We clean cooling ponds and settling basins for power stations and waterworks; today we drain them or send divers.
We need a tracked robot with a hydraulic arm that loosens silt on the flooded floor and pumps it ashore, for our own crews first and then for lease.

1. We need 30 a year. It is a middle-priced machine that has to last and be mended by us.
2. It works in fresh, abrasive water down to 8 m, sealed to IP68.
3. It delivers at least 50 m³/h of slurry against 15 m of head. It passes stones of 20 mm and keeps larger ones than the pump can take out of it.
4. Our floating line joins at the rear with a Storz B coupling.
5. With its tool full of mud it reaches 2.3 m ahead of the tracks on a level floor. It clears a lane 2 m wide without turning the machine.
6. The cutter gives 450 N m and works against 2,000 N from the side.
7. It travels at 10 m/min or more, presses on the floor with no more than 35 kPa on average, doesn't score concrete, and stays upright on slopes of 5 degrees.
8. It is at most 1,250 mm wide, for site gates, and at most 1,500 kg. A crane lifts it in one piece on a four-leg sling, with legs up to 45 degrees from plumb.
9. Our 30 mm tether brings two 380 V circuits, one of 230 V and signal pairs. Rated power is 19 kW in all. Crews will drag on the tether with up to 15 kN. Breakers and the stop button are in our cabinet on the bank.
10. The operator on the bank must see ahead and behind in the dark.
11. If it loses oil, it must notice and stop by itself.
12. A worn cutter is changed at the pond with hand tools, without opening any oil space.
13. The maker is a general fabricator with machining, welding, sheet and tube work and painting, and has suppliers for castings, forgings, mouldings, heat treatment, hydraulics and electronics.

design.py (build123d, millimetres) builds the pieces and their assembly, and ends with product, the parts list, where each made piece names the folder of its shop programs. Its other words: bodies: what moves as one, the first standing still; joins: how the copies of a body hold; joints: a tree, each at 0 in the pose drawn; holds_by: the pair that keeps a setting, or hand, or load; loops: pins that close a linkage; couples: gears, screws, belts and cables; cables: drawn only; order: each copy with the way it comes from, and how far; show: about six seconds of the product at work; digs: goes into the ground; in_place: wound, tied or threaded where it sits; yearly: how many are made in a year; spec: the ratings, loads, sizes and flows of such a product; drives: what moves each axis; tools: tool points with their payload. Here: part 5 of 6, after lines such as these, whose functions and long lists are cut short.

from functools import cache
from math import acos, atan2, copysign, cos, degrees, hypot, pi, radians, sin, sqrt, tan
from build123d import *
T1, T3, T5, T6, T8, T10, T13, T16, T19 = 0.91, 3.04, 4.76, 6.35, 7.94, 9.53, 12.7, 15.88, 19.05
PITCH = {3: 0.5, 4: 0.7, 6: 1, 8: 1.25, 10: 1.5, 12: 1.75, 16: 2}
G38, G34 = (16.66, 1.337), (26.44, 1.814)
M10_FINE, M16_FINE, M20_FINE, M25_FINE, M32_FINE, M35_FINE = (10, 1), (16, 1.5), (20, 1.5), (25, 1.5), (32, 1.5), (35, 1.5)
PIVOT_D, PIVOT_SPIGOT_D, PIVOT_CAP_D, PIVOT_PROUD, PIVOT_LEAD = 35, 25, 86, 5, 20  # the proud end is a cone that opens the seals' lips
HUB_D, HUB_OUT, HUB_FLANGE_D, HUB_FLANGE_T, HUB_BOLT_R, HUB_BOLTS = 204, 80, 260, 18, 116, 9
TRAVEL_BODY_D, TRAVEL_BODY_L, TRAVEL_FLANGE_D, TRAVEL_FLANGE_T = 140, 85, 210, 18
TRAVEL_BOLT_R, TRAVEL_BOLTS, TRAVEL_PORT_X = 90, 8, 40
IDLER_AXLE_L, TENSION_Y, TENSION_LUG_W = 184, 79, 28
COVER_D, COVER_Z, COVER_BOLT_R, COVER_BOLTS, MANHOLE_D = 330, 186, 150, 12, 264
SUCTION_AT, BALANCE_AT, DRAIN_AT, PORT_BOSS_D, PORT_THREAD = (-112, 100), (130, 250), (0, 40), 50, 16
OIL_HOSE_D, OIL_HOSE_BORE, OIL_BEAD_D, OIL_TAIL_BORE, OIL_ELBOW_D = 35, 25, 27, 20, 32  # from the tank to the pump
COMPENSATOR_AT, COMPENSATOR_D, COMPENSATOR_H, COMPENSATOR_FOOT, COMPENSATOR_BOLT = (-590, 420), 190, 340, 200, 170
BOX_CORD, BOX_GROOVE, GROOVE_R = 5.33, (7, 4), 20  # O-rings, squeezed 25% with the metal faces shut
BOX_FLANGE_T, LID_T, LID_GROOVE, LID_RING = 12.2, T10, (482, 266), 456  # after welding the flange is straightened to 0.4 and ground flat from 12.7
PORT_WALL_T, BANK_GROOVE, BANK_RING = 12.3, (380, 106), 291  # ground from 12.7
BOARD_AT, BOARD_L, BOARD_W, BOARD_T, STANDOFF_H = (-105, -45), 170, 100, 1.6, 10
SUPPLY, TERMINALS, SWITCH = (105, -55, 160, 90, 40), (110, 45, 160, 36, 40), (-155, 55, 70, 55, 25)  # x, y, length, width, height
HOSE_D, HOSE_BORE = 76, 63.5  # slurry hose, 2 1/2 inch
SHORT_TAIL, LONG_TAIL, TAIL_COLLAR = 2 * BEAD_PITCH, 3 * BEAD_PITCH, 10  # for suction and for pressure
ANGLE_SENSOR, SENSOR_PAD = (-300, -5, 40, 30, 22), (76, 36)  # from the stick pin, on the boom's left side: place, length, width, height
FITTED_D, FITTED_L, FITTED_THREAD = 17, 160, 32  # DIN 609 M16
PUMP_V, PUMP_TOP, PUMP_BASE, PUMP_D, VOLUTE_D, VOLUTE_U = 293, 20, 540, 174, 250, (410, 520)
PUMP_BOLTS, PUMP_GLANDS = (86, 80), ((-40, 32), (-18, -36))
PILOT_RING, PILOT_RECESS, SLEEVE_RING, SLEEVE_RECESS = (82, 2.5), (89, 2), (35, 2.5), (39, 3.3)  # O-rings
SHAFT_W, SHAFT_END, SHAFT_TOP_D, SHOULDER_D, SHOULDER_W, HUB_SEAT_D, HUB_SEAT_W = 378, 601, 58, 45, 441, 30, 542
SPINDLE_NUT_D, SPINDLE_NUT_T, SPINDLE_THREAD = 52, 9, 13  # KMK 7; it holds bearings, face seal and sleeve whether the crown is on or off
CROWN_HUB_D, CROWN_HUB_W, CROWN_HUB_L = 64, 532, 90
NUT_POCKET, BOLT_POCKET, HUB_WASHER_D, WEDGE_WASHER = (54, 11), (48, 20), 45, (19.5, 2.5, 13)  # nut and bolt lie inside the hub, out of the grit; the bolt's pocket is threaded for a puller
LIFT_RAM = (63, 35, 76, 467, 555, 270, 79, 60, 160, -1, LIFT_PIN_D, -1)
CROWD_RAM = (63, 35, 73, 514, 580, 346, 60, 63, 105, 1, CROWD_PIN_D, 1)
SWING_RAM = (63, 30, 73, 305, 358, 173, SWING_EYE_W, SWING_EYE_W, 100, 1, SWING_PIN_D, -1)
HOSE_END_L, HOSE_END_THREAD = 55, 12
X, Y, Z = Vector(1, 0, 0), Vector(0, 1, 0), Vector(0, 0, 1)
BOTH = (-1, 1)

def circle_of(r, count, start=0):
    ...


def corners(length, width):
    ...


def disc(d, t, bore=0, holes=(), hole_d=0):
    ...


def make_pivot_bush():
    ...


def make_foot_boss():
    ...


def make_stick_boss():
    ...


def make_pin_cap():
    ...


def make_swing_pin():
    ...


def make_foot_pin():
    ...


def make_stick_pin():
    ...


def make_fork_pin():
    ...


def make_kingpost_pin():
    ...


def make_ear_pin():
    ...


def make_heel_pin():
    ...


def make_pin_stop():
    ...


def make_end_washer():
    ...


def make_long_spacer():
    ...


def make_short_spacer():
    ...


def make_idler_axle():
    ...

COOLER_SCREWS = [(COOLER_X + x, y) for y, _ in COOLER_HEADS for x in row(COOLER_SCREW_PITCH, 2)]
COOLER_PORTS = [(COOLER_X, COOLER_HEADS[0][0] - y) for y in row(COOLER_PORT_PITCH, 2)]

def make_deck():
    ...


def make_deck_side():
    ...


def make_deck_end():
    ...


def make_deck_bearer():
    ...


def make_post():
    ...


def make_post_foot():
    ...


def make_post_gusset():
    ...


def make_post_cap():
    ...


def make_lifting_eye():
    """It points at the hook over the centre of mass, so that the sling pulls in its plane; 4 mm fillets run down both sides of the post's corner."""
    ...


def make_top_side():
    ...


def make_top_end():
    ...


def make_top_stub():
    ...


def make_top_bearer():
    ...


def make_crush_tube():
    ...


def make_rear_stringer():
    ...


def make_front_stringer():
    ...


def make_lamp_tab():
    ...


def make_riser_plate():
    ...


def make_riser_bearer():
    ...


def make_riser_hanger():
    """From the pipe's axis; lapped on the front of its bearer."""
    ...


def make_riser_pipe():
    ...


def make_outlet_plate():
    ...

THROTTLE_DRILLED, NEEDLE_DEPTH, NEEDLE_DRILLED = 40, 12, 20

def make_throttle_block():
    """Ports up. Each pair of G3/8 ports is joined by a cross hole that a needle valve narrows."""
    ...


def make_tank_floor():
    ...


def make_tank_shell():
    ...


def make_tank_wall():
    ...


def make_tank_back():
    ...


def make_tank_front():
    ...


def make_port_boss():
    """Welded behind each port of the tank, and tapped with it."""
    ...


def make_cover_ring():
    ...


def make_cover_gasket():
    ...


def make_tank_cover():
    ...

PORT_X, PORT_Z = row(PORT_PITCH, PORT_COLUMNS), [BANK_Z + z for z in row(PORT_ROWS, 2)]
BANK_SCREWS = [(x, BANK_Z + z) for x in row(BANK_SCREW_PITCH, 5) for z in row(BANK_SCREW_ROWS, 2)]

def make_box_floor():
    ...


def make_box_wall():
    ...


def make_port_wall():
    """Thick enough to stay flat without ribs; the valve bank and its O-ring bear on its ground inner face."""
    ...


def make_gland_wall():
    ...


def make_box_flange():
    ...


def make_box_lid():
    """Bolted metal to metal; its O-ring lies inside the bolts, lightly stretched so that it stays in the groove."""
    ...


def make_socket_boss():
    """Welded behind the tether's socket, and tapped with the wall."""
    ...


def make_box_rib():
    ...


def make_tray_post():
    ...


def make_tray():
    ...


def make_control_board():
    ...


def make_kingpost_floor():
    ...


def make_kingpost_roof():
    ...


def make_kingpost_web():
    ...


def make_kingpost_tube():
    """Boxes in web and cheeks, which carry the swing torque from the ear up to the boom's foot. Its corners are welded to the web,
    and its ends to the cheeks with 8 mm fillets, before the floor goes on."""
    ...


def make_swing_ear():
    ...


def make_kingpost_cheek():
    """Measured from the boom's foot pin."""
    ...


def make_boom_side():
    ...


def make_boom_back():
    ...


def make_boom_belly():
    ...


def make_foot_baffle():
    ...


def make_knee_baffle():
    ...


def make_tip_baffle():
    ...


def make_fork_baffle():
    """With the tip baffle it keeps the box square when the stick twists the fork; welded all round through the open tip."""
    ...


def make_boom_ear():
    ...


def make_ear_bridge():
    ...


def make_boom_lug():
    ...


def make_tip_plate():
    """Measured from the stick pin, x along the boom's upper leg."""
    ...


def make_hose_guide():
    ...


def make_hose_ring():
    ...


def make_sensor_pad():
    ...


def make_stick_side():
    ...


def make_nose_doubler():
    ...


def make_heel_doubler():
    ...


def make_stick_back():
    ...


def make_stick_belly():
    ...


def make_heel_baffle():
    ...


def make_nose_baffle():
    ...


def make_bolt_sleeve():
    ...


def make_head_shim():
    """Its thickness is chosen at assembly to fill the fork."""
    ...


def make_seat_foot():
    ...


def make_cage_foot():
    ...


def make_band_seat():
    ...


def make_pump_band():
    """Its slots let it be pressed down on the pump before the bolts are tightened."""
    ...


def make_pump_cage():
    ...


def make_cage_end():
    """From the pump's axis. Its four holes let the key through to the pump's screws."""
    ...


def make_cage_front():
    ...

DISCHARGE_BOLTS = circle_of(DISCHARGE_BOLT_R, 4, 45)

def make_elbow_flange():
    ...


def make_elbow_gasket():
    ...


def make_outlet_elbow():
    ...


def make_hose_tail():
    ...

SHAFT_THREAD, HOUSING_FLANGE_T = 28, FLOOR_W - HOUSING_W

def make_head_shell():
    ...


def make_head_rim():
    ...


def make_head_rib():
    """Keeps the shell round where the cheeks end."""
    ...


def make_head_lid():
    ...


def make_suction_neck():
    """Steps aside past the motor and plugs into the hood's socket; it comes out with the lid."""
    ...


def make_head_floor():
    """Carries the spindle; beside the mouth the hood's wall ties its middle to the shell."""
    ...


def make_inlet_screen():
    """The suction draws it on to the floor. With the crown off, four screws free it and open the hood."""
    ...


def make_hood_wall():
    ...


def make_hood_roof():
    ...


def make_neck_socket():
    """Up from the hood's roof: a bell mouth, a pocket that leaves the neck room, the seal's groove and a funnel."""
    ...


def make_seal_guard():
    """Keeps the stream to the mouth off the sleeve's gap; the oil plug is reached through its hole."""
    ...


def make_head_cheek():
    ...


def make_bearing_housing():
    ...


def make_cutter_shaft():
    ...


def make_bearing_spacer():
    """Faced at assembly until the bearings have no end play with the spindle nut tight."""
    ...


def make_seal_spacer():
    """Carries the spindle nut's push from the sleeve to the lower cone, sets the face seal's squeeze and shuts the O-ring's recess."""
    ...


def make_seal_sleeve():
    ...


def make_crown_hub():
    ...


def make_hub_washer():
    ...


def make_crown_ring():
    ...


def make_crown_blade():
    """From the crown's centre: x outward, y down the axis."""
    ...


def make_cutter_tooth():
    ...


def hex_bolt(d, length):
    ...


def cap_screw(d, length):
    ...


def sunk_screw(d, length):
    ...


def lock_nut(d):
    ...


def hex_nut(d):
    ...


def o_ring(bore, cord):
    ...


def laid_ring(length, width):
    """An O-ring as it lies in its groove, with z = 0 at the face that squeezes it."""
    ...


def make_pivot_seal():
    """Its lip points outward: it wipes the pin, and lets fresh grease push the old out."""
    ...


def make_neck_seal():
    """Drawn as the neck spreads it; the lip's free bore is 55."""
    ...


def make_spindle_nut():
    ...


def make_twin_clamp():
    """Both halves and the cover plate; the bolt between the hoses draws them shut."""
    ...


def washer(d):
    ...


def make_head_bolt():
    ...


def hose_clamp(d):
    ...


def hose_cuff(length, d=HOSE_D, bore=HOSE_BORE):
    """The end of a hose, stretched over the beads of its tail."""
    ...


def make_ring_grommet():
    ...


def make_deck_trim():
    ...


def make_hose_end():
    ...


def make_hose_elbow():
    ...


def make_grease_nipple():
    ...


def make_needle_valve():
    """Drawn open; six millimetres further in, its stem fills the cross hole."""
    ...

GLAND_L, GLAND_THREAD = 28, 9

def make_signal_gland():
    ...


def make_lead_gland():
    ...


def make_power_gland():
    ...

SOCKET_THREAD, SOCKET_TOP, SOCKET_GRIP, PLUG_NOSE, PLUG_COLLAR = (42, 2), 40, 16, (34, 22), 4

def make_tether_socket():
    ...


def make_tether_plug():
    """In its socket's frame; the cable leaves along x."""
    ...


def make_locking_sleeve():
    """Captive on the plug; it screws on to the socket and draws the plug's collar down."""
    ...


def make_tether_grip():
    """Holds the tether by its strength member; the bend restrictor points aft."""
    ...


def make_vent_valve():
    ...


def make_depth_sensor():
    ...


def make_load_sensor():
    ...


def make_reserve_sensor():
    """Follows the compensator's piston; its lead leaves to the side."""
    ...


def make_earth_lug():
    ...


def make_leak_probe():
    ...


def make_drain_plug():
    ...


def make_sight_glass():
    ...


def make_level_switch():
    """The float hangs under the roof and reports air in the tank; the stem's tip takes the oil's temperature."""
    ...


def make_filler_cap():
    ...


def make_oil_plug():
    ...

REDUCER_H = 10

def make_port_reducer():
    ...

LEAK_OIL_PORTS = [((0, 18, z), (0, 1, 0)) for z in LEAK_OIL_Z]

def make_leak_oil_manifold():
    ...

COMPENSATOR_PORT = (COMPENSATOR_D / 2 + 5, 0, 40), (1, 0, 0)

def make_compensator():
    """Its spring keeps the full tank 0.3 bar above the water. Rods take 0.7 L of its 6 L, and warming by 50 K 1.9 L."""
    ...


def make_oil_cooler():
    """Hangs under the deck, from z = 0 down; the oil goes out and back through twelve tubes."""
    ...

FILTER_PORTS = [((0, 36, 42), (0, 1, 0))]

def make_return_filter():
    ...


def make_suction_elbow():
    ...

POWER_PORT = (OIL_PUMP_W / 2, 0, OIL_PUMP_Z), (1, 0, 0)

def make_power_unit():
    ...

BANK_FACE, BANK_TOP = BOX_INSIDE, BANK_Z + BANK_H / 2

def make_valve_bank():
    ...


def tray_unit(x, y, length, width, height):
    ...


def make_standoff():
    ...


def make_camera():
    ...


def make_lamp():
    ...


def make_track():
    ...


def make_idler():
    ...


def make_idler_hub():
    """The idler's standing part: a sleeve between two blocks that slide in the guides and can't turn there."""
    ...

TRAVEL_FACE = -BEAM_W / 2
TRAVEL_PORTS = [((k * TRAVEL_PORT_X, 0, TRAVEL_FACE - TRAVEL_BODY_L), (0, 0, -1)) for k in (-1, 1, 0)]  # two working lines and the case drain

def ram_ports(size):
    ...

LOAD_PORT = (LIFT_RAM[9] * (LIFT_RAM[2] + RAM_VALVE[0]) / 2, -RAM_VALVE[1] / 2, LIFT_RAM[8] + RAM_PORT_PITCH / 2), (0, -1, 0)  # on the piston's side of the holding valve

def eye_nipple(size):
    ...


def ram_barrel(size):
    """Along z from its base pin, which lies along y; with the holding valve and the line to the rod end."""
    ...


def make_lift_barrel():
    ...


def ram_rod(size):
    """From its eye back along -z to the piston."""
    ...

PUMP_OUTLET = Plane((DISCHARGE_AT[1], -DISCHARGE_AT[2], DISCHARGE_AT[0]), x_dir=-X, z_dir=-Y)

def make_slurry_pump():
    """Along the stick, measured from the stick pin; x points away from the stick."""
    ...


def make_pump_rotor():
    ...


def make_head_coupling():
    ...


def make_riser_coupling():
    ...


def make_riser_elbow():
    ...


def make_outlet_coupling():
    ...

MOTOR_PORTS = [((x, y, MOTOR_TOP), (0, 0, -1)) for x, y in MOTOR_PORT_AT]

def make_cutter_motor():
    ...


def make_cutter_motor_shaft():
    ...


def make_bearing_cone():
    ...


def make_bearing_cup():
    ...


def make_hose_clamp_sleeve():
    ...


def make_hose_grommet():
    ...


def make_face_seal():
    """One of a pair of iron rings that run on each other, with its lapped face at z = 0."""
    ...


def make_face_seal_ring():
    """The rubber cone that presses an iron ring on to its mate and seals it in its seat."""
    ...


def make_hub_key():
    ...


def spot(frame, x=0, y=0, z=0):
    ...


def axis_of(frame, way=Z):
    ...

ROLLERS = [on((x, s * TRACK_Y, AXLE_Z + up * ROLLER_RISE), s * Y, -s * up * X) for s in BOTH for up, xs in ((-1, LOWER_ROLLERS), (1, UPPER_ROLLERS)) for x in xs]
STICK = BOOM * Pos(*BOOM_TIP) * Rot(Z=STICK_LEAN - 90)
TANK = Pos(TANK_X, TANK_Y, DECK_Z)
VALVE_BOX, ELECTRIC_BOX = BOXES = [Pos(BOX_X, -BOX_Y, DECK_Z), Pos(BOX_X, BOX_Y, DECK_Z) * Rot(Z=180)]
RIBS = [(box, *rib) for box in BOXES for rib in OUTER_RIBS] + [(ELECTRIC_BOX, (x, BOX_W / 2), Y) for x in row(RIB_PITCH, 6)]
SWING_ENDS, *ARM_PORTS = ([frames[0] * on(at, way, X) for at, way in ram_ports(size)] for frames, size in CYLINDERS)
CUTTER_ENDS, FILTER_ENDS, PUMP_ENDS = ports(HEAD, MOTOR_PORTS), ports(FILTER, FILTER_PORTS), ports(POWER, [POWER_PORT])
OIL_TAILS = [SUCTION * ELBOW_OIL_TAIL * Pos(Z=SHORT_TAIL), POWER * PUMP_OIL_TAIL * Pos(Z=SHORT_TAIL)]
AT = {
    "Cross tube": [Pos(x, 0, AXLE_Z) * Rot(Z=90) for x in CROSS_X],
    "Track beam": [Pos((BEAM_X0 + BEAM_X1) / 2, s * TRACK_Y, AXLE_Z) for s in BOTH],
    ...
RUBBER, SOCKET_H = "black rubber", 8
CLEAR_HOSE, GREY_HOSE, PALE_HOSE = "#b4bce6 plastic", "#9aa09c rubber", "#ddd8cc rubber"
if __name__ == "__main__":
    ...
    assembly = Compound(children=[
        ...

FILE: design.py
        *[at * cap_screw(10, 35) for at in AT["Sprocket screw"]],  # Sprocket screw
        *[at * make_idler() for at in AT["Idler"]],  # Idler
        *[at * make_idler_hub() for at in AT["Idler hub"]],  # Idler hub
        *[at * make_idler_axle() for at in AT["Idler axle"]],  # Idler axle
        *[at * hex_bolt(12, 80) for at in AT["Tension screw"]],  # Tension screw
        *[at * hex_nut(12) for at in AT["Tension nut"]],  # Tension nut
        *[at * make_track() for at in AT["Track"]],  # Track
        *[at * make_pivot_bush() for at in AT["Pivot bush"]],  # Pivot bush
        *[at * make_pivot_seal() for at in AT["Pivot seal"]],  # Pivot seal
        AT["Deck"][0] * make_deck(),  # Deck-1
        *[at * make_deck_side() for at in AT["Deck side"]],  # Deck side
        *[at * make_deck_end() for at in AT["Deck end"]],  # Deck end
        *[at * make_deck_bearer() for at in AT["Deck bearer"]],  # Deck bearer
        AT["Deck trim"][0] * make_deck_trim(),  # Deck trim-1
        AT["Twin clamp"][0] * make_twin_clamp(),  # Twin clamp-1
        AT["Clamp bolt"][0] * hex_bolt(8, 35),  # Clamp bolt-1
        *[at * sunk_screw(12, 25) for at in AT["Deck screw"]],  # Deck screw
        AT["Oil cooler"][0] * make_oil_cooler(),  # Oil cooler-1
        *[at * sunk_screw(10, 25) for at in AT["Cooler screw"]],  # Cooler screw
        AT["Power unit"][0] * make_power_unit(),  # Power unit-1
        *[at * washer(12) for at in AT["Power unit washer"]],  # Power unit washer
        *[at * hex_bolt(12, 35) for at in AT["Power unit bolt"]],  # Power unit bolt
        AT["Tank floor"][0] * make_tank_floor(),  # Tank floor-1
        AT["Tank shell"][0] * make_tank_shell(),  # Tank shell-1
        AT["Tank wall"][0] * make_tank_wall(),  # Tank wall-1
        AT["Tank back"][0] * make_tank_back(),  # Tank back-1
        AT["Tank front"][0] * make_tank_front(),  # Tank front-1
        *[at * make_port_boss() for at in AT["Port boss"]],  # Port boss
        AT["Cover ring"][0] * make_cover_ring(),  # Cover ring-1
        AT["Cover gasket"][0] * make_cover_gasket(),  # Cover gasket-1
        AT["Tank cover"][0] * make_tank_cover(),  # Tank cover-1
        *[at * hex_bolt(8, 16) for at in AT["Cover bolt"]],  # Cover bolt
        AT["Return filter"][0] * make_return_filter(),  # Return filter-1
        AT["Level switch"][0] * make_level_switch(),  # Level switch-1
        AT["Filler cap"][0] * make_filler_cap(),  # Filler cap-1
        AT["Sight glass"][0] * make_sight_glass(),  # Sight glass-1
        AT["Drain plug"][0] * make_drain_plug(),  # Drain plug-1
        AT["Port reducer"][0] * make_port_reducer(),  # Port reducer-1
        AT["Compensator"][0] * make_compensator(),  # Compensator-1
        AT["Reserve sensor"][0] * make_reserve_sensor(),  # Reserve sensor-1
        AT["Suction elbow"][0] * make_suction_elbow(),  # Suction elbow-1
        *[at * hose_cuff(SHORT_TAIL, OIL_HOSE_D, OIL_HOSE_BORE) for at in AT["Oil hose end"]],  # Oil hose end
        *[at * hose_clamp(OIL_HOSE_D) for at in AT["Oil hose clamp"]],  # Oil hose clamp
        AT["Leak oil manifold"][0] * make_leak_oil_manifold(),  # Leak oil manifold-1
        AT["Tether grip"][0] * make_tether_grip(),  # Tether grip-1
        *[at * hex_bolt(10, 20) for at in AT["Hold-down bolt"]],  # Hold-down bolt
        *[at * make_box_floor() for at in AT["Box floor"]],  # Box floor
        *[at * make_box_wall() for at in AT["Box wall"]],  # Box wall
        AT["Port wall"][0] * make_port_wall(),  # Port wall-1
        AT["Gland wall"][0] * make_gland_wall(),  # Gland wall-1
        AT["Socket boss"][0] * make_socket_boss(),  # Socket boss-1
        *[at * make_box_flange() for at in AT["Box flange"]],  # Box flange
        *[at * make_box_rib() for at in AT["Box rib"]],  # Box rib
        *[at * laid_ring(*LID_GROOVE) for at in AT["Lid seal"]],  # Lid seal
        *[at * make_box_lid() for at in AT["Box lid"]],  # Box lid
        *[at * hex_bolt(8, 20) for at in AT["Lid bolt"]],  # Lid bolt
        *[at * make_vent_valve() for at in AT["Vent valve"]],  # Vent valve
        AT["Bank seal"][0] * laid_ring(*BANK_GROOVE),  # Bank seal-1
        AT["Valve bank"][0] * make_valve_bank(),  # Valve bank-1
        *[at * cap_screw(8, 25) for at in AT["Bank screw"]],  # Bank screw
        *[at * make_tray_post() for at in AT["Tray post"]],  # Tray post
        AT["Earth lug"][0] * make_earth_lug(),  # Earth lug-1
        AT["Earth screw"][0] * cap_screw(6, 10),  # Earth screw-1
        *[at * make_leak_probe() for at in AT["Leak probe"]],  # Leak probe
        AT["Tray"][0] * make_tray(),  # Tray-1
        *[at * cap_screw(6, 12) for at in AT["Tray screw"]],  # Tray screw
        *[at * make_standoff() for at in AT["Standoff"]],  # Standoff
        AT["Control board"][0] * make_control_board(),  # Control board-1
        *[at * cap_screw(3, 6) for at in AT["Board screw"]],  # Board screw
        AT["Power supply"][0] * tray_unit(*SUPPLY),  # Power supply-1
        AT["Terminal strip"][0] * tray_unit(*TERMINALS),  # Terminal strip-1
        AT["Network switch"][0] * tray_unit(*SWITCH),  # Network switch-1
        *[at * cap_screw(4, 8) for at in AT["Unit screw"]],  # Unit screw
        *[at * make_signal_gland() for at in AT["Signal gland"]],  # Signal gland
        *[at * make_lead_gland() for at in AT["Lead gland"]],  # Lead gland
        *[at * make_power_gland() for at in AT["Power gland"]],  # Power gland
        AT["Tether socket"][0] * make_tether_socket(),  # Tether socket-1
        AT["Tether plug"][0] * make_tether_plug(),  # Tether plug-1
        AT["Locking sleeve"][0] * make_locking_sleeve(),  # Locking sleeve-1
        AT["Depth sensor"][0] * make_depth_sensor(),  # Depth sensor-1
        *[at * make_hose_end() for at in AT["Hose end"]],  # Hose end
        AT["Top bearer"][0] * make_top_bearer(),  # Top bearer-1
        *[at * make_crush_tube() for at in AT["Crush tube"]],  # Crush tube
        *[at * make_top_side() for at in AT["Top side"]],  # Top side
        AT["Top end"][0] * make_top_end(),  # Top end-1
        *[at * make_top_stub() for at in AT["Top stub"]],  # Top stub
        *[at * make_rear_stringer() for at in AT["Rear stringer"]],  # Rear stringer
        *[at * make_front_stringer() for at in AT["Front stringer"]],  # Front stringer
        AT["Riser bearer"][0] * make_riser_bearer(),  # Riser bearer-1
        *[at * hex_nut(12) for at in AT["Frame nut"]],  # Frame nut
        *[at * make_post_cap() for at in AT["Post cap"]],  # Post cap
        *[at * make_post() for at in AT["Post"]],  # Post
        *[at * make_post_foot() for at in AT["Post foot"]],  # Post foot
        *[at * make_post_gusset() for at in AT["Post gusset"]],  # Post gusset
        *[at * make_lifting_eye() for at in AT["Lifting eye"]],  # Lifting eye
        *[at * hex_bolt(10, 20) for at in AT["Post bolt"]],  # Post bolt
        *[at * make_lamp_tab() for at in AT["Lamp tab"]],  # Lamp tab
        *[at * make_camera() for at in AT["Camera"]],  # Camera
        *[at * make_lamp() for at in AT["Lamp"]],  # Lamp
        *[at * hex_bolt(10, 20) for at in AT["Lamp bolt"]],  # Lamp bolt
        AT["Riser plate"][0] * make_riser_plate(),  # Riser plate-1
        AT["Riser pipe"][0] * make_riser_pipe(),  # Riser pipe-1
        AT["Riser hanger"][0] * make_riser_hanger(),  # Riser hanger-1
        AT["Riser coupling"][0] * make_riser_coupling(),  # Riser coupling-1
        AT["Riser elbow"][0] * make_riser_elbow(),  # Riser elbow-1
        AT["Outlet plate"][0] * make_outlet_plate(),  # Outlet plate-1
        AT["Outlet coupling"][0] * make_outlet_coupling(),  # Outlet coupling-1
        *[at * hex_bolt(8, 16) for at in AT["Outlet bolt"]],  # Outlet bolt
        AT["Throttle block"][0] * make_throttle_block(),  # Throttle block-1
        *[at * make_needle_valve() for at in AT["Needle valve"]],  # Needle valve
        *[at * cap_screw(8, 100) for at in AT["Throttle bolt"]],  # Throttle bolt
        *[at * lock_nut(8) for at in AT["Throttle nut"]],  # Throttle nut
        AT["Kingpost floor"][0] * make_kingpost_floor(),  # Kingpost floor-1
        AT["Kingpost web"][0] * make_kingpost_web(),  # Kingpost web-1
        AT["Kingpost tube"][0] * make_kingpost_tube(),  # Kingpost tube-1
        AT["Kingpost roof"][0] * make_kingpost_roof(),  # Kingpost roof-1
        *[at * make_kingpost_cheek() for at in AT["Kingpost cheek"]],  # Kingpost cheek
        AT["Swing ear"][0] * make_swing_ear(),  # Swing ear-1
        AT["Swing pin"][0] * make_swing_pin(),  # Swing pin-1
        AT["Foot pin"][0] * make_foot_pin(),  # Foot pin-1
        AT["Stick pin"][0] * make_stick_pin(),  # Stick pin-1
        *[at * make_pin_cap() for at in AT["Pin cap"]],  # Pin cap
        *[at * sunk_screw(8, 20) for at in AT["Keeper screw"]],  # Keeper screw
        *[at * make_grease_nipple() for at in AT["Grease nipple"]],  # Grease nipple
        AT["Swing barrel"][0] * ram_barrel(SWING_RAM),  # Swing barrel-1
        AT["Swing rod"][0] * ram_rod(SWING_RAM),  # Swing rod-1
        AT["Lift barrel"][0] * make_lift_barrel(),  # Lift barrel-1
        AT["Lift rod"][0] * ram_rod(LIFT_RAM),  # Lift rod-1
        *[at * make_hose_elbow() for at in AT["Hose elbow"]],  # Hose elbow
        AT["Load sensor"][0] * make_load_sensor(),  # Load sensor-1
        AT["Crowd barrel"][0] * ram_barrel(CROWD_RAM),  # Crowd barrel-1
        AT["Crowd rod"][0] * ram_rod(CROWD_RAM),  # Crowd rod-1
        *[at * make_fork_pin() for at in AT["Fork pin"]],  # Fork pin
        AT["Kingpost pin"][0] * make_kingpost_pin(),  # Kingpost pin-1
        AT["Ear pin"][0] * make_ear_pin(),  # Ear pin-1
        *[at * make_heel_pin() for at in AT["Heel pin"]],  # Heel pin
        *[at * make_pin_stop() for at in AT["Pin stop"]],  # Pin stop
        *[at * make_end_washer() for at in AT["End washer"]],  # End washer
        *[at * hex_bolt(10, 20) for at in AT["Pin bolt"]],  # Pin bolt
        *[at * make_long_spacer() for at in AT["Long spacer"]],  # Long spacer
        *[at * make_short_spacer() for at in AT["Short spacer"]],  # Short spacer
        *[at * make_boom_side() for at in AT["Boom side"]],  # Boom side
        AT["Boom back"][0] * make_boom_back(),  # Boom back-1
        AT["Boom belly"][0] * make_boom_belly(),  # Boom belly-1
        AT["Foot baffle"][0] * make_foot_baffle(),  # Foot baffle-1
        AT["Knee baffle"][0] * make_knee_baffle(),  # Knee baffle-1
        AT["Tip baffle"][0] * make_tip_baffle(),  # Tip baffle-1
        AT["Fork baffle"][0] * make_fork_baffle(),  # Fork baffle-1
        AT["Foot boss"][0] * make_foot_boss(),  # Foot boss-1
        *[at * make_boom_ear() for at in AT["Boom ear"]],  # Boom ear
        AT["Ear bridge"][0] * make_ear_bridge(),  # Ear bridge-1
        *[at * make_boom_lug() for at in AT["Boom lug"]],  # Boom lug
        *[at * make_tip_plate() for at in AT["Tip plate"]],  # Tip plate
        AT["Boom hose guide"][0] * make_hose_guide(),  # Boom hose guide-1
        *[at * make_hose_clamp_sleeve() for at in AT["Hose clamp sleeve"]],  # Hose clamp sleeve
        AT["Hose ring"][0] * make_hose_ring(),  # Hose ring-1
        AT["Ring grommet"][0] * make_ring_grommet(),  # Ring grommet-1
        AT["Sensor pad"][0] * make_sensor_pad(),  # Sensor pad-1
        AT["Angle sensor"][0] * tray_unit(*ANGLE_SENSOR),  # Angle sensor-1
        *[at * cap_screw(4, 12) for at in AT["Sensor screw"]],  # Sensor screw
        *[at * make_stick_side() for at in AT["Stick side"]],  # Stick side
        AT["Stick back"][0] * make_stick_back(),  # Stick back-1
        AT["Stick belly"][0] * make_stick_belly(),  # Stick belly-1
        AT["Heel baffle"][0] * make_heel_baffle(),  # Heel baffle-1
        AT["Nose baffle"][0] * make_nose_baffle(),  # Nose baffle-1
        *[at * make_heel_doubler() for at in AT["Heel doubler"]],  # Heel doubler
        *[at * make_nose_doubler() for at in AT["Nose doubler"]],  # Nose doubler
        AT["Stick boss"][0] * make_stick_boss(),  # Stick boss-1
        *[at * make_bolt_sleeve() for at in AT["Bolt sleeve"]],  # Bolt sleeve
        *[at * make_seat_foot() for at in AT["Seat foot"]],  # Seat foot
        *[at * make_cage_foot() for at in AT["Cage foot"]],  # Cage foot
        AT["Band seat"][0] * make_band_seat(),  # Band seat-1
        AT["Pump cage"][0] * make_pump_cage(),  # Pump cage-1
        AT["Cage end"][0] * make_cage_end(),  # Cage end-1
        AT["Cage front"][0] * make_cage_front(),  # Cage front-1
        AT["Stick hose guide"][0] * make_hose_guide(),  # Stick hose guide-1
        AT["Slurry pump"][0] * make_slurry_pump(),  # Slurry pump-1
        AT["Pump rotor"][0] * make_pump_rotor(),  # Pump rotor-1
        *[at * cap_screw(10, 20) for at in AT["Pump bolt"]],  # Pump bolt
        AT["Pump band"][0] * make_pump_band(),  # Pump band-1
        *[at * hex_bolt(6, 12) for at in AT["Band bolt"]],  # Band bolt
        AT["Elbow gasket"][0] * make_elbow_gasket(),  # Elbow gasket-1
        AT["Elbow flange"][0] * make_elbow_flange(),  # Elbow flange-1
        AT["Outlet elbow"][0] * make_outlet_elbow(),  # Outlet elbow-1
        AT["Hose tail"][0] * make_hose_tail(),  # Hose tail-1
        *[at * hex_bolt(10, 30) for at in AT["Elbow bolt"]],  # Elbow bolt
        *[at * hose_cuff(SHORT_TAIL) for at in AT["Suction hose end"]],  # Suction hose end
        *[at * hose_cuff(LONG_TAIL) for at in AT["Delivery hose end"]],  # Delivery hose end
        *[at * hose_cuff(LONG_TAIL) for at in AT["Outlet hose end"]],  # Outlet hose end
        *[at * hose_clamp(HOSE_D) for at in AT["Hose clamp"]],  # Hose clamp
        AT["Head shell"][0] * make_head_shell(),  # Head shell-1
        AT["Hose grommet"][0] * make_hose_grommet(),  # Hose grommet-1
        AT["Head rim"][0] * make_head_rim(),  # Head rim-1
        AT["Head rib"][0] * make_head_rib(),  # Head rib-1
        AT["Head floor"][0] * make_head_floor(),  # Head floor-1
        AT["Inlet screen"][0] * make_inlet_screen(),  # Inlet screen-1
        *[at * sunk_screw(6, 12) for at in AT["Screen screw"]],  # Screen screw
        AT["Hood wall"][0] * make_hood_wall(),  # Hood wall-1
        AT["Hood roof"][0] * make_hood_roof(),  # Hood roof-1
        AT["Neck socket"][0] * make_neck_socket(),  # Neck socket-1
        AT["Neck seal"][0] * make_neck_seal(),  # Neck seal-1
        AT["Seal guard"][0] * make_seal_guard(),  # Seal guard-1
        *[at * make_head_cheek() for at in AT["Head cheek"]],  # Head cheek
        *[at * make_head_shim() for at in AT["Head shim"]],  # Head shim
        *[at * make_head_bolt() for at in AT["Head bolt"]],  # Head bolt
        *[at * washer(16) for at in AT["Head washer"]],  # Head washer
        *[at * lock_nut(16) for at in AT["Head nut"]],  # Head nut
        AT["Head lid"][0] * make_head_lid(),  # Head lid-1
        AT["Suction neck"][0] * make_suction_neck(),  # Suction neck-1
        AT["Head coupling"][0] * make_head_coupling(),  # Head coupling-1
        *[at * hex_bolt(8, 12) for at in AT["Head lid bolt"]],  # Head lid bolt
        AT["Bearing housing"][0] * make_bearing_housing(),  # Bearing housing-1
        *[at * cap_screw(10, 25) for at in AT["Housing screw"]],  # Housing screw
        AT["Oil plug"][0] * make_oil_plug(),  # Oil plug-1
        AT["Cutter motor"][0] * make_cutter_motor(),  # Cutter motor-1
        AT["Cutter motor shaft"][0] * make_cutter_motor_shaft(),  # Cutter motor shaft-1
        *[at * cap_screw(12, 30) for at in AT["Cutter motor screw"]],  # Cutter motor screw
        AT["Cutter shaft"][0] * make_cutter_shaft(),  # Cutter shaft-1
        *[at * make_bearing_cone() for at in AT["Bearing cone"]],  # Bearing cone
        *[at * make_bearing_cup() for at in AT["Bearing cup"]],  # Bearing cup
        AT["Bearing spacer"][0] * make_bearing_spacer(),  # Bearing spacer-1
        AT["Pilot seal"][0] * o_ring(*PILOT_RING),  # Pilot seal-1
        *[at * make_face_seal() for at in AT["Face seal"]],  # Face seal
        *[at * make_face_seal_ring() for at in AT["Face seal ring"]],  # Face seal ring
        AT["Seal spacer"][0] * make_seal_spacer(),  # Seal spacer-1
        AT["Seal sleeve"][0] * make_seal_sleeve(),  # Seal sleeve-1
        AT["Shaft seal"][0] * o_ring(*SLEEVE_RING),  # Shaft seal-1
        AT["Spindle nut"][0] * make_spindle_nut(),  # Spindle nut-1
        AT["Hub key"][0] * make_hub_key(),  # Hub key-1
        AT["Crown hub"][0] * make_crown_hub(),  # Crown hub-1
        *[at * make_crown_blade() for at in AT["Crown blade"]],  # Crown blade

        AT["Crown ring"][0] * make_crown_ring(),  # Crown ring-1
        *[at * make_cutter_tooth() for at in AT["Cutter tooth"]],  # Cutter tooth
        AT["Hub washer"][0] * make_hub_washer(),  # Hub washer-1
        AT["Wedge washer"][0] * disc(*WEDGE_WASHER),  # Wedge washer-1
        AT["Hub bolt"][0] * hex_bolt(12, 35),  # Hub bolt-1
    ])


# Names, joins and steps

def nth(name, *numbers):
    return [f"{name}-{n}" for n in numbers]


def every(*names):
    return [f"{name}-{n + 1}" for name in names for n in range(len(AT[name]))]


def share(k, of, *names):
    """The k-th of so many equal shares of each piece's copies."""
    return [copy for name in names for copy in every(name)[k * len(AT[name]) // of:(k + 1) * len(AT[name]) // of]]


def hose_ends(*lists):
    return [f"Hose end-{n + 1}" for n, at in enumerate(AT["Hose end"]) if any(at is end for listed in lists for end in listed)]


def joined(how, many, few):
    """Joins the copies of many, in their order, evenly to those of few."""
    many, few = (every(x) if isinstance(x, str) else x for x in (many, few))
    return [[copy, few[k * len(few) // len(many)], how] for k, copy in enumerate(many)]


def welded(many, *to):
    return [join for few in to for join in joined("weld", many, few)]


def put(copies, way=None, travel=200):
    step = {"put": every(copies) if isinstance(copies, str) and copies in AT else [copies] if isinstance(copies, str) else copies}
    return step if way is None else {**step, "from": [round(v, 6) for v in way], "travel": travel}


def fit(copies, travel=100, way=Z):
    """Steps in which each copy comes in along its own axis."""
    steps = {}
    for copy in every(copies) if isinstance(copies, str) else copies:
        name, _, n = copy.rpartition("-")
        steps.setdefault(tuple(round(v, 6) + 0 for v in axis_of(AT[name][int(n) - 1], way)), []).append(copy)
    return [put(listed, direction, travel) for direction, listed in steps.items()]


def tucked(copies, travel, *ways):
    """Screws that come in from the side, each from its way, and then along their axis."""
    return [{"put": step["put"], "path": [list(Vector(step["from"]) * travel), list(way * 300)]} for copy, way in zip(every(copies), ways) for step in fit([copy])]


def tilted(name, angle):
    """A baffle goes aslant into the narrow end of its box, and is set square there."""
    at = AT[name][0]
    return {**put(name, axis_of(at), 100), "turn": {"at": list(spot(at, z=T5 / 2)), "axis": list(Y), "angle": angle}}


def through_manhole(k, at):
    """A port boss comes in to the middle of the tank, and from there to its wall."""
    clear, middle = axis_of(at) * -20, spot(TANK, z=COVER_Z)
    return {"put": [f"Port boss-{k}"], "path": [list(clear), list(middle - at.position - clear), list(-Y * 300)]}


def group(name, *steps):
    return {"group": name, "steps": [step for item in steps for step in (item if isinstance(item, list) else [item])]}


def bushed(*numbers):
    return fit(nth("Pivot bush", *numbers)) + fit(nth("Pivot seal", *numbers))


def pinned(k, pin):
    return fit([pin], 220) + fit(nth("End washer", k), 15) + fit(nth("Pin bolt", k), 30)


def pivoted(k, pin):
    return [group(pin.lower(), put(pin), fit(nth("Pin cap", k))), put(f"@{pin.lower()}", axis_of(AT[pin][0]), 300),
            *fit(nth("Keeper screw", k), 40), *fit(nth("Grease nipple", k), 20)]


def lidded(k):
    return [group(f"box lid {k}", put(f"Box lid-{k}"), put(f"Lid seal-{k}", -Z, 20)), put(f"@box lid {k}", Z), *fit(share(k - 1, 2, "Lid bolt"))]


def oil_hosed(k):
    cuff = f"Oil hose end-{k}"
    return [group(cuff.lower(), put(cuff), fit(nth("Oil hose clamp", k), 50)), put(f"@{cuff.lower()}", axis_of(OIL_TAILS[k - 1]), 50)]


def spaced(name, first, way):
    return [put(nth(name, first, first + 1), way, 100)]


def hosed(cuff, *clamps):
    """A hose's end is pushed on to its tail with the clamps slack on it."""
    return [group(cuff.lower(), put(cuff), fit(nth("Hose clamp", *clamps), 70)), put(f"@{cuff.lower()}", axis_of(AT["Hose clamp"][clamps[0] - 1]), 66)]


def thread(size, at=(0, 0, 0), way=(0, 0, 1), depth=16, male=False):
    """From at, depth against way."""
    d, pitch = size if isinstance(size, tuple) else (size, PITCH[size])
    return {"male": male, "d": d, "pitch": pitch, "from": list(at), "to": list(Vector(at) - Vector(way) * depth)}


def made(material, finish, *names):
    return {name: {"folder": name.lower().replace(" ", "_"), "material": material, "finish": finish} for name in names}


def unit(name, finish, grams, *threads, material="steel"):
    return {"bought": name, "finish": finish, "material": material, "grams": grams, **({"threads": list(threads)} if threads else {})}


def screwed(name, finish, grams, size, length, material="stainless steel 316"):
    return unit(name, finish, grams, thread(size, depth=length, male=True), material=material)


def standard(name, *pieces):
    return {piece: {"bought": name, "finish": "stainless steel"} for piece in pieces}


def cylinder(name, size, barrel_grams, rod_grams, *threads):
    bought = f"hydraulic cylinder {size[0]}/{size[1]} x {size[5]}, 16 MPa, with holding valve, and bronze bushes and wipers in both eyes"
    nipple = thread(M10_FINE, *eye_nipple(size), 8)
    return {f"{name} barrel": unit(bought, BLACK, barrel_grams, nipple, *(thread(G38, *port) for port in ram_ports(size)), *threads),
            f"{name} rod": unit(bought, "chrome", rod_grams, nipple)}


def hinge(name, parent, child, frame, span=None):
    return {"name": name, "type": "hinge", "on": parent, "moves": child, "at": list(frame.position), "axis": list(axis_of(frame)),
            **({"range": span} if span else {})}


def ram_joints(name, parent, frames, size, pin):
    length = (frames[1].position - frames[0].position).length
    return [hinge(f"{name} barrel", parent, f"{name} barrel", pin),
            {"name": f"{name} rod", "type": "slide", "on": f"{name} barrel", "moves": f"{name} rod", "at": list(frames[0].position),
             "axis": list(axis_of(frames[0])),
             "range": [size[4] - length, size[4] + size[5] - length]}]


BLACK, WHITE, STEEL, BRIGHT = "#1b1c1f paint", "#eceef2 paint", "structural steel S355", "stainless steel"
TRAVEL = "hydraulic travel motor with planetary gearbox 36:1 and brake, 1200 N m"
SLURRY = "submersible slurry pump with motor 380 V 7.5 kW, IP68, with thermal switch"
ORBITAL = "orbital hydraulic motor 250 cc, SAE A flange, 32 mm shaft, end ports, with cross-port relief"
TAPER = "tapered roller bearing 30207, 35 x 72 x 18.25"
ROLLER = "rubber-track roller 100 x 150, centre-mounted, oil-filled, with metal face seals"
IDLER = "rubber-track idler 298 with slide blocks, oil-filled, with metal face seals"
HOSE = "slurry hose 63.5 x 76 with wire helix, 6 bar and full vacuum"
PLUG = "underwater angle plug with locking sleeve, keyed, 18 poles, 600 V 25 A"
FACE_SEAL = "metal face seal 55 x 70, for 80 mm square seats, 3 bar"
SIDES, STICK_U, STICK_V, NEAR = ("right", "left"), axis_of(STICK, X), axis_of(STICK, Y), -Y
ROLLER_NAMES = [f"{hand} roller {n + 1}" for hand in SIDES for n in range(len(ROLLERS) // 2)]
RAM_NAMES, RAM_FITTINGS = ("Swing", "Lift", "Crowd"), (hose_ends(SWING_ENDS), nth("Hose elbow", 1, 2) + every("Load sensor"), nth("Hose elbow", 3, 4))
BOX_RIBS = [[copy for copy, (on_box, _, _) in zip(every("Box rib"), RIBS) if on_box is box] for box in BOXES]

product = {
    "name": "Underwater desilting robot",
    "yearly": 30,
    "pieces": {
        **made(STEEL, BLACK, "Cross tube", "Track beam", "Beam cap", "Motor plate", "Roller bracket", "Idler guide", "Tension lug", "Rail", "Rail cap", "Leg",
               "Ballast boss", "Ballast plate",
               "Leg pad", "Lower ram lug", "Upper ram lug", "Bulkhead", "Bulkhead brace", "Swing yoke", "Swing boss", "Deck", "Deck side",
               "Deck end", "Deck bearer", "Tank floor", "Tank shell", "Tank wall", "Tank back", "Tank front", "Port boss", "Cover ring", "Tank cover", "Box floor",
               "Box wall", "Port wall", "Gland wall", "Box flange", "Box rib", "Tray post", "Head shell", "Head rim", "Head rib", "Head floor",
               "Head cheek", "Head lid", "Crown blade", "Crown ring", "Boom hose guide", "Socket boss", "Hood wall", "Hood roof", "Seal guard",
               "Neck socket"),
        **made(STEEL, WHITE, "Top bearer", "Crush tube", "Top side", "Top end", "Top stub", "Rear stringer", "Front stringer", "Post cap", "Post", "Post foot",
               "Post gusset", "Lamp tab", "Riser plate", "Outlet plate", "Kingpost floor", "Kingpost web", "Kingpost roof", "Kingpost cheek", "Swing ear",
               "Boom side", "Boom back", "Boom belly", "Foot baffle", "Knee baffle", "Tip baffle", "Foot boss", "Boom ear", "Boom lug", "Tip plate", "Hose ring",
               "Stick side", "Stick back", "Stick belly", "Heel baffle", "Nose baffle", "Heel doubler", "Stick boss", "Bolt sleeve", "Seat foot", "Cage foot",
               "Band seat", "Pump cage", "Cage end", "Cage front", "Pump band", "Lifting eye", "Pin stop", "Ear bridge", "Nose doubler", "Riser bearer",
               "Riser hanger", "Sensor pad", "Kingpost tube", "Fork baffle"),
        "Stick hose guide": {"folder": "boom_hose_guide", "material": STEEL, "finish": WHITE},
        "Lug stop": {"folder": "pin_stop", "material": STEEL, "finish": BLACK},
        "Crown hub": {"folder": "crown_hub", "material": STEEL, "finish": BLACK, "threads": [thread((BOLT_POCKET[0], 1.5), (0, 0, CROWN_HUB_L))]},
        **made("mild steel S235", WHITE, "Riser pipe"),
        **made("mild steel S235", "#cfd2c8 paint", "Outlet elbow"), **made(STEEL, "#cfd2c8 paint", "Elbow flange", "Hose tail"),
        **made("steel C45", BLACK, "Bearing housing"),
        **made("wear steel 450 HB", BLACK, "Sprocket", "Cutter tooth"),
        **made("alloy steel 42CrMo4", "zinc steel", "Swing pin", "Foot pin", "Stick pin", "Fork pin", "Kingpost pin", "Ear pin", "Heel pin"),
        "Idler axle": {"folder": "idler_axle", "material": "alloy steel 42CrMo4", "finish": "zinc steel",
                       "threads": [thread(12, (PIVOT_D / 2, 0, s * TENSION_Y), X, PIVOT_D) for s in BOTH]},
        **made(STEEL, "zinc steel", "Pin cap"),
        "Cutter shaft": {"folder": "cutter_shaft", "material": "alloy steel 42CrMo4", "finish": "blackened steel",
                         "threads": [thread(M35_FINE, (0, 0, HUB_SEAT_W), depth=SPINDLE_THREAD, male=True), thread(12, (0, 0, SHAFT_END), depth=SHAFT_THREAD)]},
        **made("alloy steel 42CrMo4", "blackened steel", "Bearing spacer", "Seal spacer"),
        **made("stainless steel 304", BRIGHT, "End washer", "Head shim", "Hub washer", "Long spacer", "Short spacer", "Seal sleeve", "Suction neck", "Tray",
               "Inlet screen"),
        **made("phosphor bronze", "bronze", "Pivot bush"),
        **made("aluminium 6061-T6", "black anodised aluminium", "Throttle block"), **made("aluminium 6061-T6", BLACK, "Box lid"),
        **made("rubber NBR", RUBBER, "Cover gasket", "Elbow gasket"),
        **made("FR4", "green", "Control board"),
        **standard("ISO4017 M6x12", "Band bolt"), **standard("ISO4017 M8x16", "Cover bolt", "Outlet bolt"), **standard("ISO4017 M8x20", "Lid bolt"),
        **standard("ISO4017 M8x12", "Head lid bolt"), **standard("ISO4017 M10x20", "Lamp bolt", "Pin bolt", "Hold-down bolt", "Post bolt"),
        **standard("ISO4017 M10x30", "Elbow bolt"), **standard("ISO4017 M8x35", "Clamp bolt"),
        **standard("ISO4017 M12x25", "Roller bolt"), **standard("ISO4017 M12x35", "Travel motor bolt", "Hub bolt", "Power unit bolt"),
        **standard("ISO7089 M12", "Power unit washer"),
        **standard("ISO4017 M16x80", "Ballast bolt"), **standard("ISO4017 M12x80", "Tension screw"), **standard("ISO4032 M12", "Tension nut"),
        **standard("ISO7089 M16", "Head washer"), **standard("ISO7040 M16", "Head nut"), **standard("ISO7040 M8", "Throttle nut"),
        **standard("ISO4762 M3x6", "Board screw"), **standard("ISO4762 M4x8", "Unit screw"), **standard("ISO4762 M6x10", "Earth screw"),
        **standard("ISO4762 M6x12", "Tray screw"), **standard("ISO4762 M8x25", "Bank screw"), **standard("ISO4762 M4x12", "Sensor screw"),
        **standard("ISO4762 M8x100", "Throttle bolt"), **standard("ISO4762 M10x20", "Pump bolt"), **standard("ISO4762 M10x25", "Housing screw"),
        **standard("ISO4762 M10x35", "Sprocket screw"),
        **standard("ISO4762 M12x30", "Cutter motor screw"), **standard("ISO10642 M8x20", "Keeper screw"), **standard("ISO10642 M12x25", "Deck screw"),
        **standard("ISO10642 M10x25", "Cooler screw"), **standard("ISO10642 M6x12", "Screen screw"),
        "Frame nut": {"bought": "ISO4032 M12", "finish": "blackened steel", "material": "mild steel S235"},
        **{name: {"bought": f"ORING {bore}x{cord}", "material": "rubber NBR"}
           for name, (bore, cord) in {"Pilot seal": PILOT_RING, "Shaft seal": SLEEVE_RING}.items()},
        "Lid seal": unit(f"O-ring {LID_RING} x {BOX_CORD}, AS568-387", RUBBER, 40, material="rubber NBR"),
        "Bank seal": unit(f"O-ring {BANK_RING} x {BOX_CORD}, AS568-380", RUBBER, 26, material="rubber NBR"),
        "Pivot seal": unit("pin dust seal 35 x 45 x 4, steel-cased", RUBBER, 7, material="rubber NBR"),
        "Neck seal": unit("conical lip ring for a 63.5 pipe in a 72 socket", RUBBER, 10, material="rubber EPDM"),
        "Spindle nut": unit("shaft lock nut KMK 7, M35x1.5, with locking screw", "zinc steel", 75, thread(M35_FINE, (0, 0, SPINDLE_NUT_T), depth=SPINDLE_NUT_T)),
        "Wedge washer": unit("wedge-locking washer pair for M12, DIN 25201", BRIGHT, 3, material="stainless steel 316"),
        "Head bolt": unit("hexagon fitted bolt DIN 609 M16 x 160, 10.9, zinc flake", "zinc steel", 310,
                          thread(16, (0, 0, FITTED_THREAD - FITTED_L), depth=FITTED_THREAD, male=True)),
        "Suction hose end": unit(f"clear {HOSE}", CLEAR_HOSE, 70, material="TPU"),
        "Delivery hose end": unit(f"grey {HOSE}", GREY_HOSE, 120, material="rubber NR"),
        "Outlet hose end": unit(f"pale {HOSE}", PALE_HOSE, 120, material="rubber NR"),
        "Hose clamp": unit("bolt hose clamp, 74 to 79 mm", BRIGHT, 90, material="stainless steel 304"),
        "Oil hose end": unit("oil suction hose 25 x 35 with wire helix, SAE 100R4", RUBBER, 30, material="rubber NBR"),
        "Oil hose clamp": unit("bolt hose clamp, 34 to 37 mm", BRIGHT, 45, material="stainless steel 304"),
        "Twin clamp": unit("twin hose clamp DIN 3015-3 for 13 mm, with cover plate", "black plastic", 50, material="PP"),
        "Deck trim": unit("rubber edge trim for 13 mm plate", RUBBER, 80, material="rubber EPDM"),
        "Bulkhead trim": unit("rubber edge trim for 16 mm plate", RUBBER, 28, material="rubber EPDM"),
        "Track": unit("rubber track 200 x 72 x 44 with steel cores", "#26272a rubber", 44000, material="rubber NR"),
        "Roller body": unit(ROLLER, BLACK, 1600), "Roller wheel": unit(ROLLER, BLACK, 4300),
        "Idler": unit(IDLER, BLACK, 12500), "Idler hub": unit(IDLER, BLACK, 2100),
        "Travel motor": unit(TRAVEL, BLACK, 11000, *(thread(G38, *port) for port in TRAVEL_PORTS),
                             *(thread(12, (*at, TRAVEL_FACE), (0, 0, -1), TRAVEL_FLANGE_T) for at in circle_of(TRAVEL_BOLT_R, TRAVEL_BOLTS))),
        "Travel hub": unit(TRAVEL, BLACK, 15000, *(thread(10, (*at, -T19 / 2), depth=HUB_FLANGE_T) for at in circle_of(HUB_BOLT_R, HUB_BOLTS))),
        "Lashing ring": unit("weld-on lashing ring, 2 t", BLACK, 450, material=STEEL),
        **cylinder("Swing", SWING_RAM, 5600, 2900), **cylinder("Crowd", CROWD_RAM, 8000, 5400),
        **cylinder("Lift", LIFT_RAM, 8500, 5200, thread(M10_FINE, *LOAD_PORT, 11)),
        "Power unit": unit("submersible hydraulic power unit: motor 380 V 11 kW with 19 cc gear pump, IP68", BLACK, 110000, thread(G38, *POWER_PORT)),
        "Valve bank": unit("six-section load-sensing proportional valve bank NG6, 24 V 26 W coils, with unloading inlet, relief valve 16 MPa and O-ring face",
                           "#2f4f8f paint", 32000,
                           *(thread(G38, (x, BANK_FACE, z), (0, 1, 0)) for x in PORT_X for z in PORT_Z),
                           *(thread(8, (x, BANK_FACE, z), (0, 1, 0)) for x, z in BANK_SCREWS)),
        "Return filter": unit("return oil filter 25 micron, G3/4", "#55575c paint", 1100, thread(G34, depth=PORT_THREAD, male=True),
                              *(thread(G38, *port) for port in FILTER_PORTS)),
        "Level switch": screwed("oil level float switch with Pt1000 temperature sensor, G3/4", "black plastic", 200, G34, PORT_THREAD),
        "Sight glass": screwed("oil sight glass G3/4", "#8d8f8c paint", 180, G34, PORT_THREAD),
        "Compensator": unit("spring-loaded rolling-diaphragm pressure compensator 6 L, 0.3 bar", BLACK, 11000, thread(G38, *COMPENSATOR_PORT),
                            thread(M20_FINE, (0, 0, COMPENSATOR_H), depth=18), material="stainless steel 316"),
        "Reserve sensor": screwed("piston position sensor for the compensator, 24 V, 4 to 20 mA, IP68", BRIGHT, 250, M20_FINE, 14),
        "Load sensor": screwed("pressure sensor 0 to 250 bar, 24 V, 4 to 20 mA, IP68", BRIGHT, 80, M10_FINE, 8),
        "Angle sensor": unit("inclination sensor, 24 V, 4 to 20 mA, IP68", BLACK, 90, material="aluminium"),
        "Oil cooler": unit("submerged tube-grid oil cooler, 0.3 m2, 10 bar", BLACK, 11000, *(thread(G38, (*at, 0)) for at in COOLER_PORTS),
                           *(thread(10, (*at, 0)) for at in COOLER_SCREWS), material="stainless steel 316"),
        "Filler cap": screwed("filling and bleeding cap with relief valve 0.7 bar, G3/4", BLACK, 170, G34, PORT_THREAD),
        "Port reducer": unit("reducing bush G3/4 to G3/8 with seal", BRIGHT, 90, thread(G34, depth=PORT_THREAD, male=True), thread(G38, (0, 0, REDUCER_H)),
                             material="stainless steel 316"),
        "Leak oil manifold": unit("manifold G3/4 with three G3/8 ports", "zinc steel", 900, thread(G34, depth=PORT_THREAD, male=True),
                                  *(thread(G38, *port) for port in LEAK_OIL_PORTS)),
        "Oil plug": screwed("hexagon plug M10x1 with seal", BRIGHT, 10, M10_FINE, 8),
        "Vent valve": screwed("vent and leak-test valve M20x1.5, IP68", BRIGHT, 240, M20_FINE, GLAND_THREAD),
        "Suction elbow": screwed("hose elbow G3/4 with beaded 25 mm tail", "zinc steel", 450, G34, PORT_THREAD, "steel"),
        "Drain plug": screwed("hexagon drain plug G3/4 with seal", BRIGHT, 110, G34, PORT_THREAD),
        "Hose end": screwed("crimped hose end with G3/8 adaptor", BRIGHT, 110, G38, HOSE_END_THREAD),
        "Hose elbow": screwed("crimped 45 degree hose end with G3/8 swivel adaptor", BRIGHT, 150, G38, HOSE_END_THREAD),
        "Needle valve": screwed("needle valve cartridge M16x1.5", BRIGHT, 90, M16_FINE, NEEDLE_DEPTH - 2),
        "Grease nipple": screwed("grease nipple M10x1", BRIGHT, 6, M10_FINE, 6),
        "Signal gland": screwed("cable gland M20x1.5 for 10 to 14 mm, IP68", BRIGHT, 45, M20_FINE, GLAND_THREAD),
        "Lead gland": screwed("cable gland M20x1.5 for 5 to 9 mm, IP68", BRIGHT, 45, M20_FINE, GLAND_THREAD),
        "Earth lug": unit("earth ring terminal M6 for 4 mm2, angled", "tin", 3, material="copper"),
        "Leak probe": unit("self-adhesive water leak sensor, two electrodes", "white plastic", 8, material="ABS"),
        "Power gland": screwed("cable gland M25x1.5 for 11 to 17 mm, IP68", BRIGHT, 70, M25_FINE, GLAND_THREAD),
        "Tether socket": unit("underwater bulkhead socket M32x1.5, keyed, 18 poles, 600 V 25 A", BRIGHT, 420, thread(M32_FINE, depth=14, male=True),
                              thread(SOCKET_THREAD, (0, 0, SOCKET_TOP), depth=SOCKET_GRIP + 6, male=True), material="stainless steel 316"),
        "Tether plug": unit(PLUG, RUBBER, 420, material="stainless steel 316"),
        "Locking sleeve": unit(PLUG, BRIGHT, 130, thread(SOCKET_THREAD, (0, 0, SOCKET_TOP + 2), depth=SOCKET_GRIP + 2), material="stainless steel 316"),
        "Tether grip": unit("bolt-on cable termination with bend restrictor, for 30 mm cable, 20 kN", BLACK, 2600, material="stainless steel 316"),
        "Depth sensor": screwed("pressure sensor 0 to 2.5 bar, 24 V, 4 to 20 mA", BRIGHT, 110, M20_FINE, 14),
        "Standoff": unit("hexagon standoff M3 x 10, male and female", "brass", 2, thread(3, depth=6, male=True), thread(3, (0, 0, STANDOFF_H), depth=7),
                         material="brass C360"),
        "Power supply": unit("enclosed power supply 230 V to 24 V 240 W, with fuse", "aluminium", 700, material="aluminium"),
        "Terminal strip": unit("terminal strip, 18 ways, 690 V 32 A", "grey plastic", 250, material="PA6"),
        "Network switch": unit("Ethernet switch, 3 ports with PoE, 24 V 10 W", "dark grey paint", 150, material="aluminium"),
        "Camera": unit("underwater camera, 2 megapixel, PoE 4 W, IP68", BLACK, 700, thread(10, depth=18), material="aluminium"),
        "Lamp": unit("underwater LED lamp 24 V 30 W, IP68", BLACK, 900, thread(10, depth=18), material="aluminium"),
        "Slurry pump": unit(SLURRY, BLACK, 46000, *(thread(10, (x, y, PUMP_BASE), depth=18) for x, y in corners(*PUMP_BOLTS)),
                            *(thread(10, spot(PUMP_OUTLET.location, *at), (0, -1, 0)) for at in DISCHARGE_BOLTS), material="cast iron"),
        "Pump rotor": unit(SLURRY, BRIGHT, 12000),
        "Head coupling": unit("weld-on cam coupling DN65 with beaded 63.5 hose tail", BRIGHT, 1300, material="stainless steel 304"),
        "Riser coupling": unit("weld-on cam coupling DN65 with 60 degree bend and beaded 63.5 hose tail", "#8f918d paint", 1900, material="stainless steel 304"),
        "Riser elbow": unit("weld-on elbow DN65 with beaded 63.5 hose tail", BRIGHT, 900, material="stainless steel 304"),
        "Outlet coupling": unit("Storz B hose coupling on a foot, with beaded 63.5 hose tail", "aluminium", 1300, material="aluminium"),
        "Cutter motor": unit(ORBITAL, BLACK, 11000, *(thread(G38, *port) for port in MOTOR_PORTS), material="cast iron"),
        "Cutter motor shaft": unit(ORBITAL, "steel", 1000),
        "Bearing cone": unit(TAPER, "steel", 210, material="bearing steel 100Cr6"),
        "Bearing cup": unit(TAPER, "steel", 115, material="bearing steel 100Cr6"),
        "Face seal": unit(FACE_SEAL, "steel", 60, material="cast iron"), "Face seal ring": unit(FACE_SEAL, RUBBER, 12, material="rubber NBR"),
        "Hose grommet": unit("rubber grommet for a 60 mm hole", RUBBER, 12, material="rubber NBR"),
        "Ring grommet": unit("rubber grommet for a 94 mm hole", RUBBER, 55, material="rubber EPDM"),
        "Hose clamp sleeve": unit("slit rubber sleeve for a hose clamp", RUBBER, 20, material="rubber NBR"),
        "Hub key": unit("parallel key DIN 6885 A 8 x 7 x 56", "steel", 24),
    },
    "bodies": {
        "chassis": [],
        **{f"{hand} sprocket": share(k, 2, "Travel hub", "Sprocket", "Sprocket screw") for k, hand in enumerate(SIDES)},
        **{f"{hand} idler": share(k, 2, "Idler") for k, hand in enumerate(SIDES)},
        **{name: share(k, len(ROLLERS), "Roller wheel") for k, name in enumerate(ROLLER_NAMES)},
        "kingpost": every("Kingpost floor", "Kingpost web", "Kingpost tube", "Kingpost roof", "Kingpost cheek", "Swing ear", "Swing pin", "Foot pin", "Kingpost pin")
        + nth("Pin cap", 1, 2) + nth("Keeper screw", 1, 2) + nth("Grease nipple", 1, 2) + nth("Fork pin", 2) + nth("End washer", 2, 3) + nth("Pin bolt", 2, 3)
        + nth("Long spacer", 1, 2) + nth("Pin stop", 1, 2),
        "boom": every("Boom side", "Boom back", "Boom belly", "Foot baffle", "Knee baffle", "Tip baffle", "Fork baffle", "Foot boss", "Boom ear", "Boom lug", "Tip plate",
                      "Boom hose guide", "Hose ring", "Ring grommet", "Stick pin", "Ear pin", "Ear bridge", "Sensor pad", "Angle sensor", "Sensor screw")
        + share(1, 3, "Pivot bush", "Pivot seal") + nth("Pin cap", 3) + nth("Keeper screw", 3) + nth("Grease nipple", 3) + nth("Heel pin", 1)
        + nth("End washer", 4, 5) + nth("Pin bolt", 4, 5) + nth("Pin stop", 3, 4)
        + nth("Long spacer", 3, 4) + nth("Short spacer", 1, 2) + nth("Hose clamp sleeve", 1),
        "stick": every("Stick side", "Stick back", "Stick belly", "Heel baffle", "Nose baffle", "Heel doubler", "Stick boss", "Bolt sleeve", "Seat foot",
                       "Cage foot", "Band seat", "Pump cage", "Cage end", "Cage front", "Stick hose guide", "Slurry pump", "Pump bolt", "Pump band", "Band bolt",
                       "Elbow gasket", "Elbow flange", "Outlet elbow", "Elbow bolt", "Head shell", "Hose grommet", "Head rim", "Head rib", "Inlet screen",
                       "Head cheek", "Head bolt", "Head washer", "Head nut", "Head lid", "Suction neck", "Head coupling", "Head lid bolt", "Bearing housing",
                       "Housing screw", "Cutter motor", "Cutter motor screw", "Bearing cup", "Pilot seal", "Nose doubler", "Head shim", "Hose tail",
                       "Hood wall", "Hood roof", "Seal guard", "Oil plug", "Suction hose end", "Head floor", "Screen screw", "Neck socket", "Neck seal")
        + share(2, 3, "Pivot bush", "Pivot seal") + nth("Heel pin", 2) + nth("End washer", 6) + nth("Pin bolt", 6) + nth("Short spacer", 3, 4)
        + hose_ends(CUTTER_ENDS) + nth("Pin stop", 5) + share(0, 2, "Face seal", "Face seal ring")
        + nth("Hose clamp sleeve", 2) + nth("Delivery hose end", 1) + nth("Hose clamp", 1, 2, 3, 4),
        "cutter": every("Cutter motor shaft", "Cutter shaft", "Bearing cone", "Bearing spacer", "Seal sleeve", "Shaft seal", "Hub key", "Crown hub", "Crown blade",
                        "Crown ring", "Cutter tooth", "Seal spacer", "Spindle nut", "Hub washer", "Wedge washer", "Hub bolt")
        + share(1, 2, "Face seal", "Face seal ring"),
        "impeller": every("Pump rotor"),
        **{f"{name.lower()} barrel": every(f"{name} barrel") + RAM_FITTINGS[k] + nth("Grease nipple", 4 + 2 * k) for k, name in enumerate(RAM_NAMES)},
        **{f"{name.lower()} rod": every(f"{name} rod") + nth("Grease nipple", 5 + 2 * k) for k, name in enumerate(RAM_NAMES)},
    },
    # All welds are MAG fillet or butt welds; those to stainless fittings take 309L wire.
    # Screws without a lock nut go in with medium thread locker; screwed fittings and glands come with their own seal ring.
    "joins": [
        *welded("Track beam", nth("Cross tube", 1), nth("Cross tube", 2)), *welded("Beam cap", "Track beam"), *welded("Motor plate", "Track beam"),
        *welded("Roller bracket", "Track beam"),
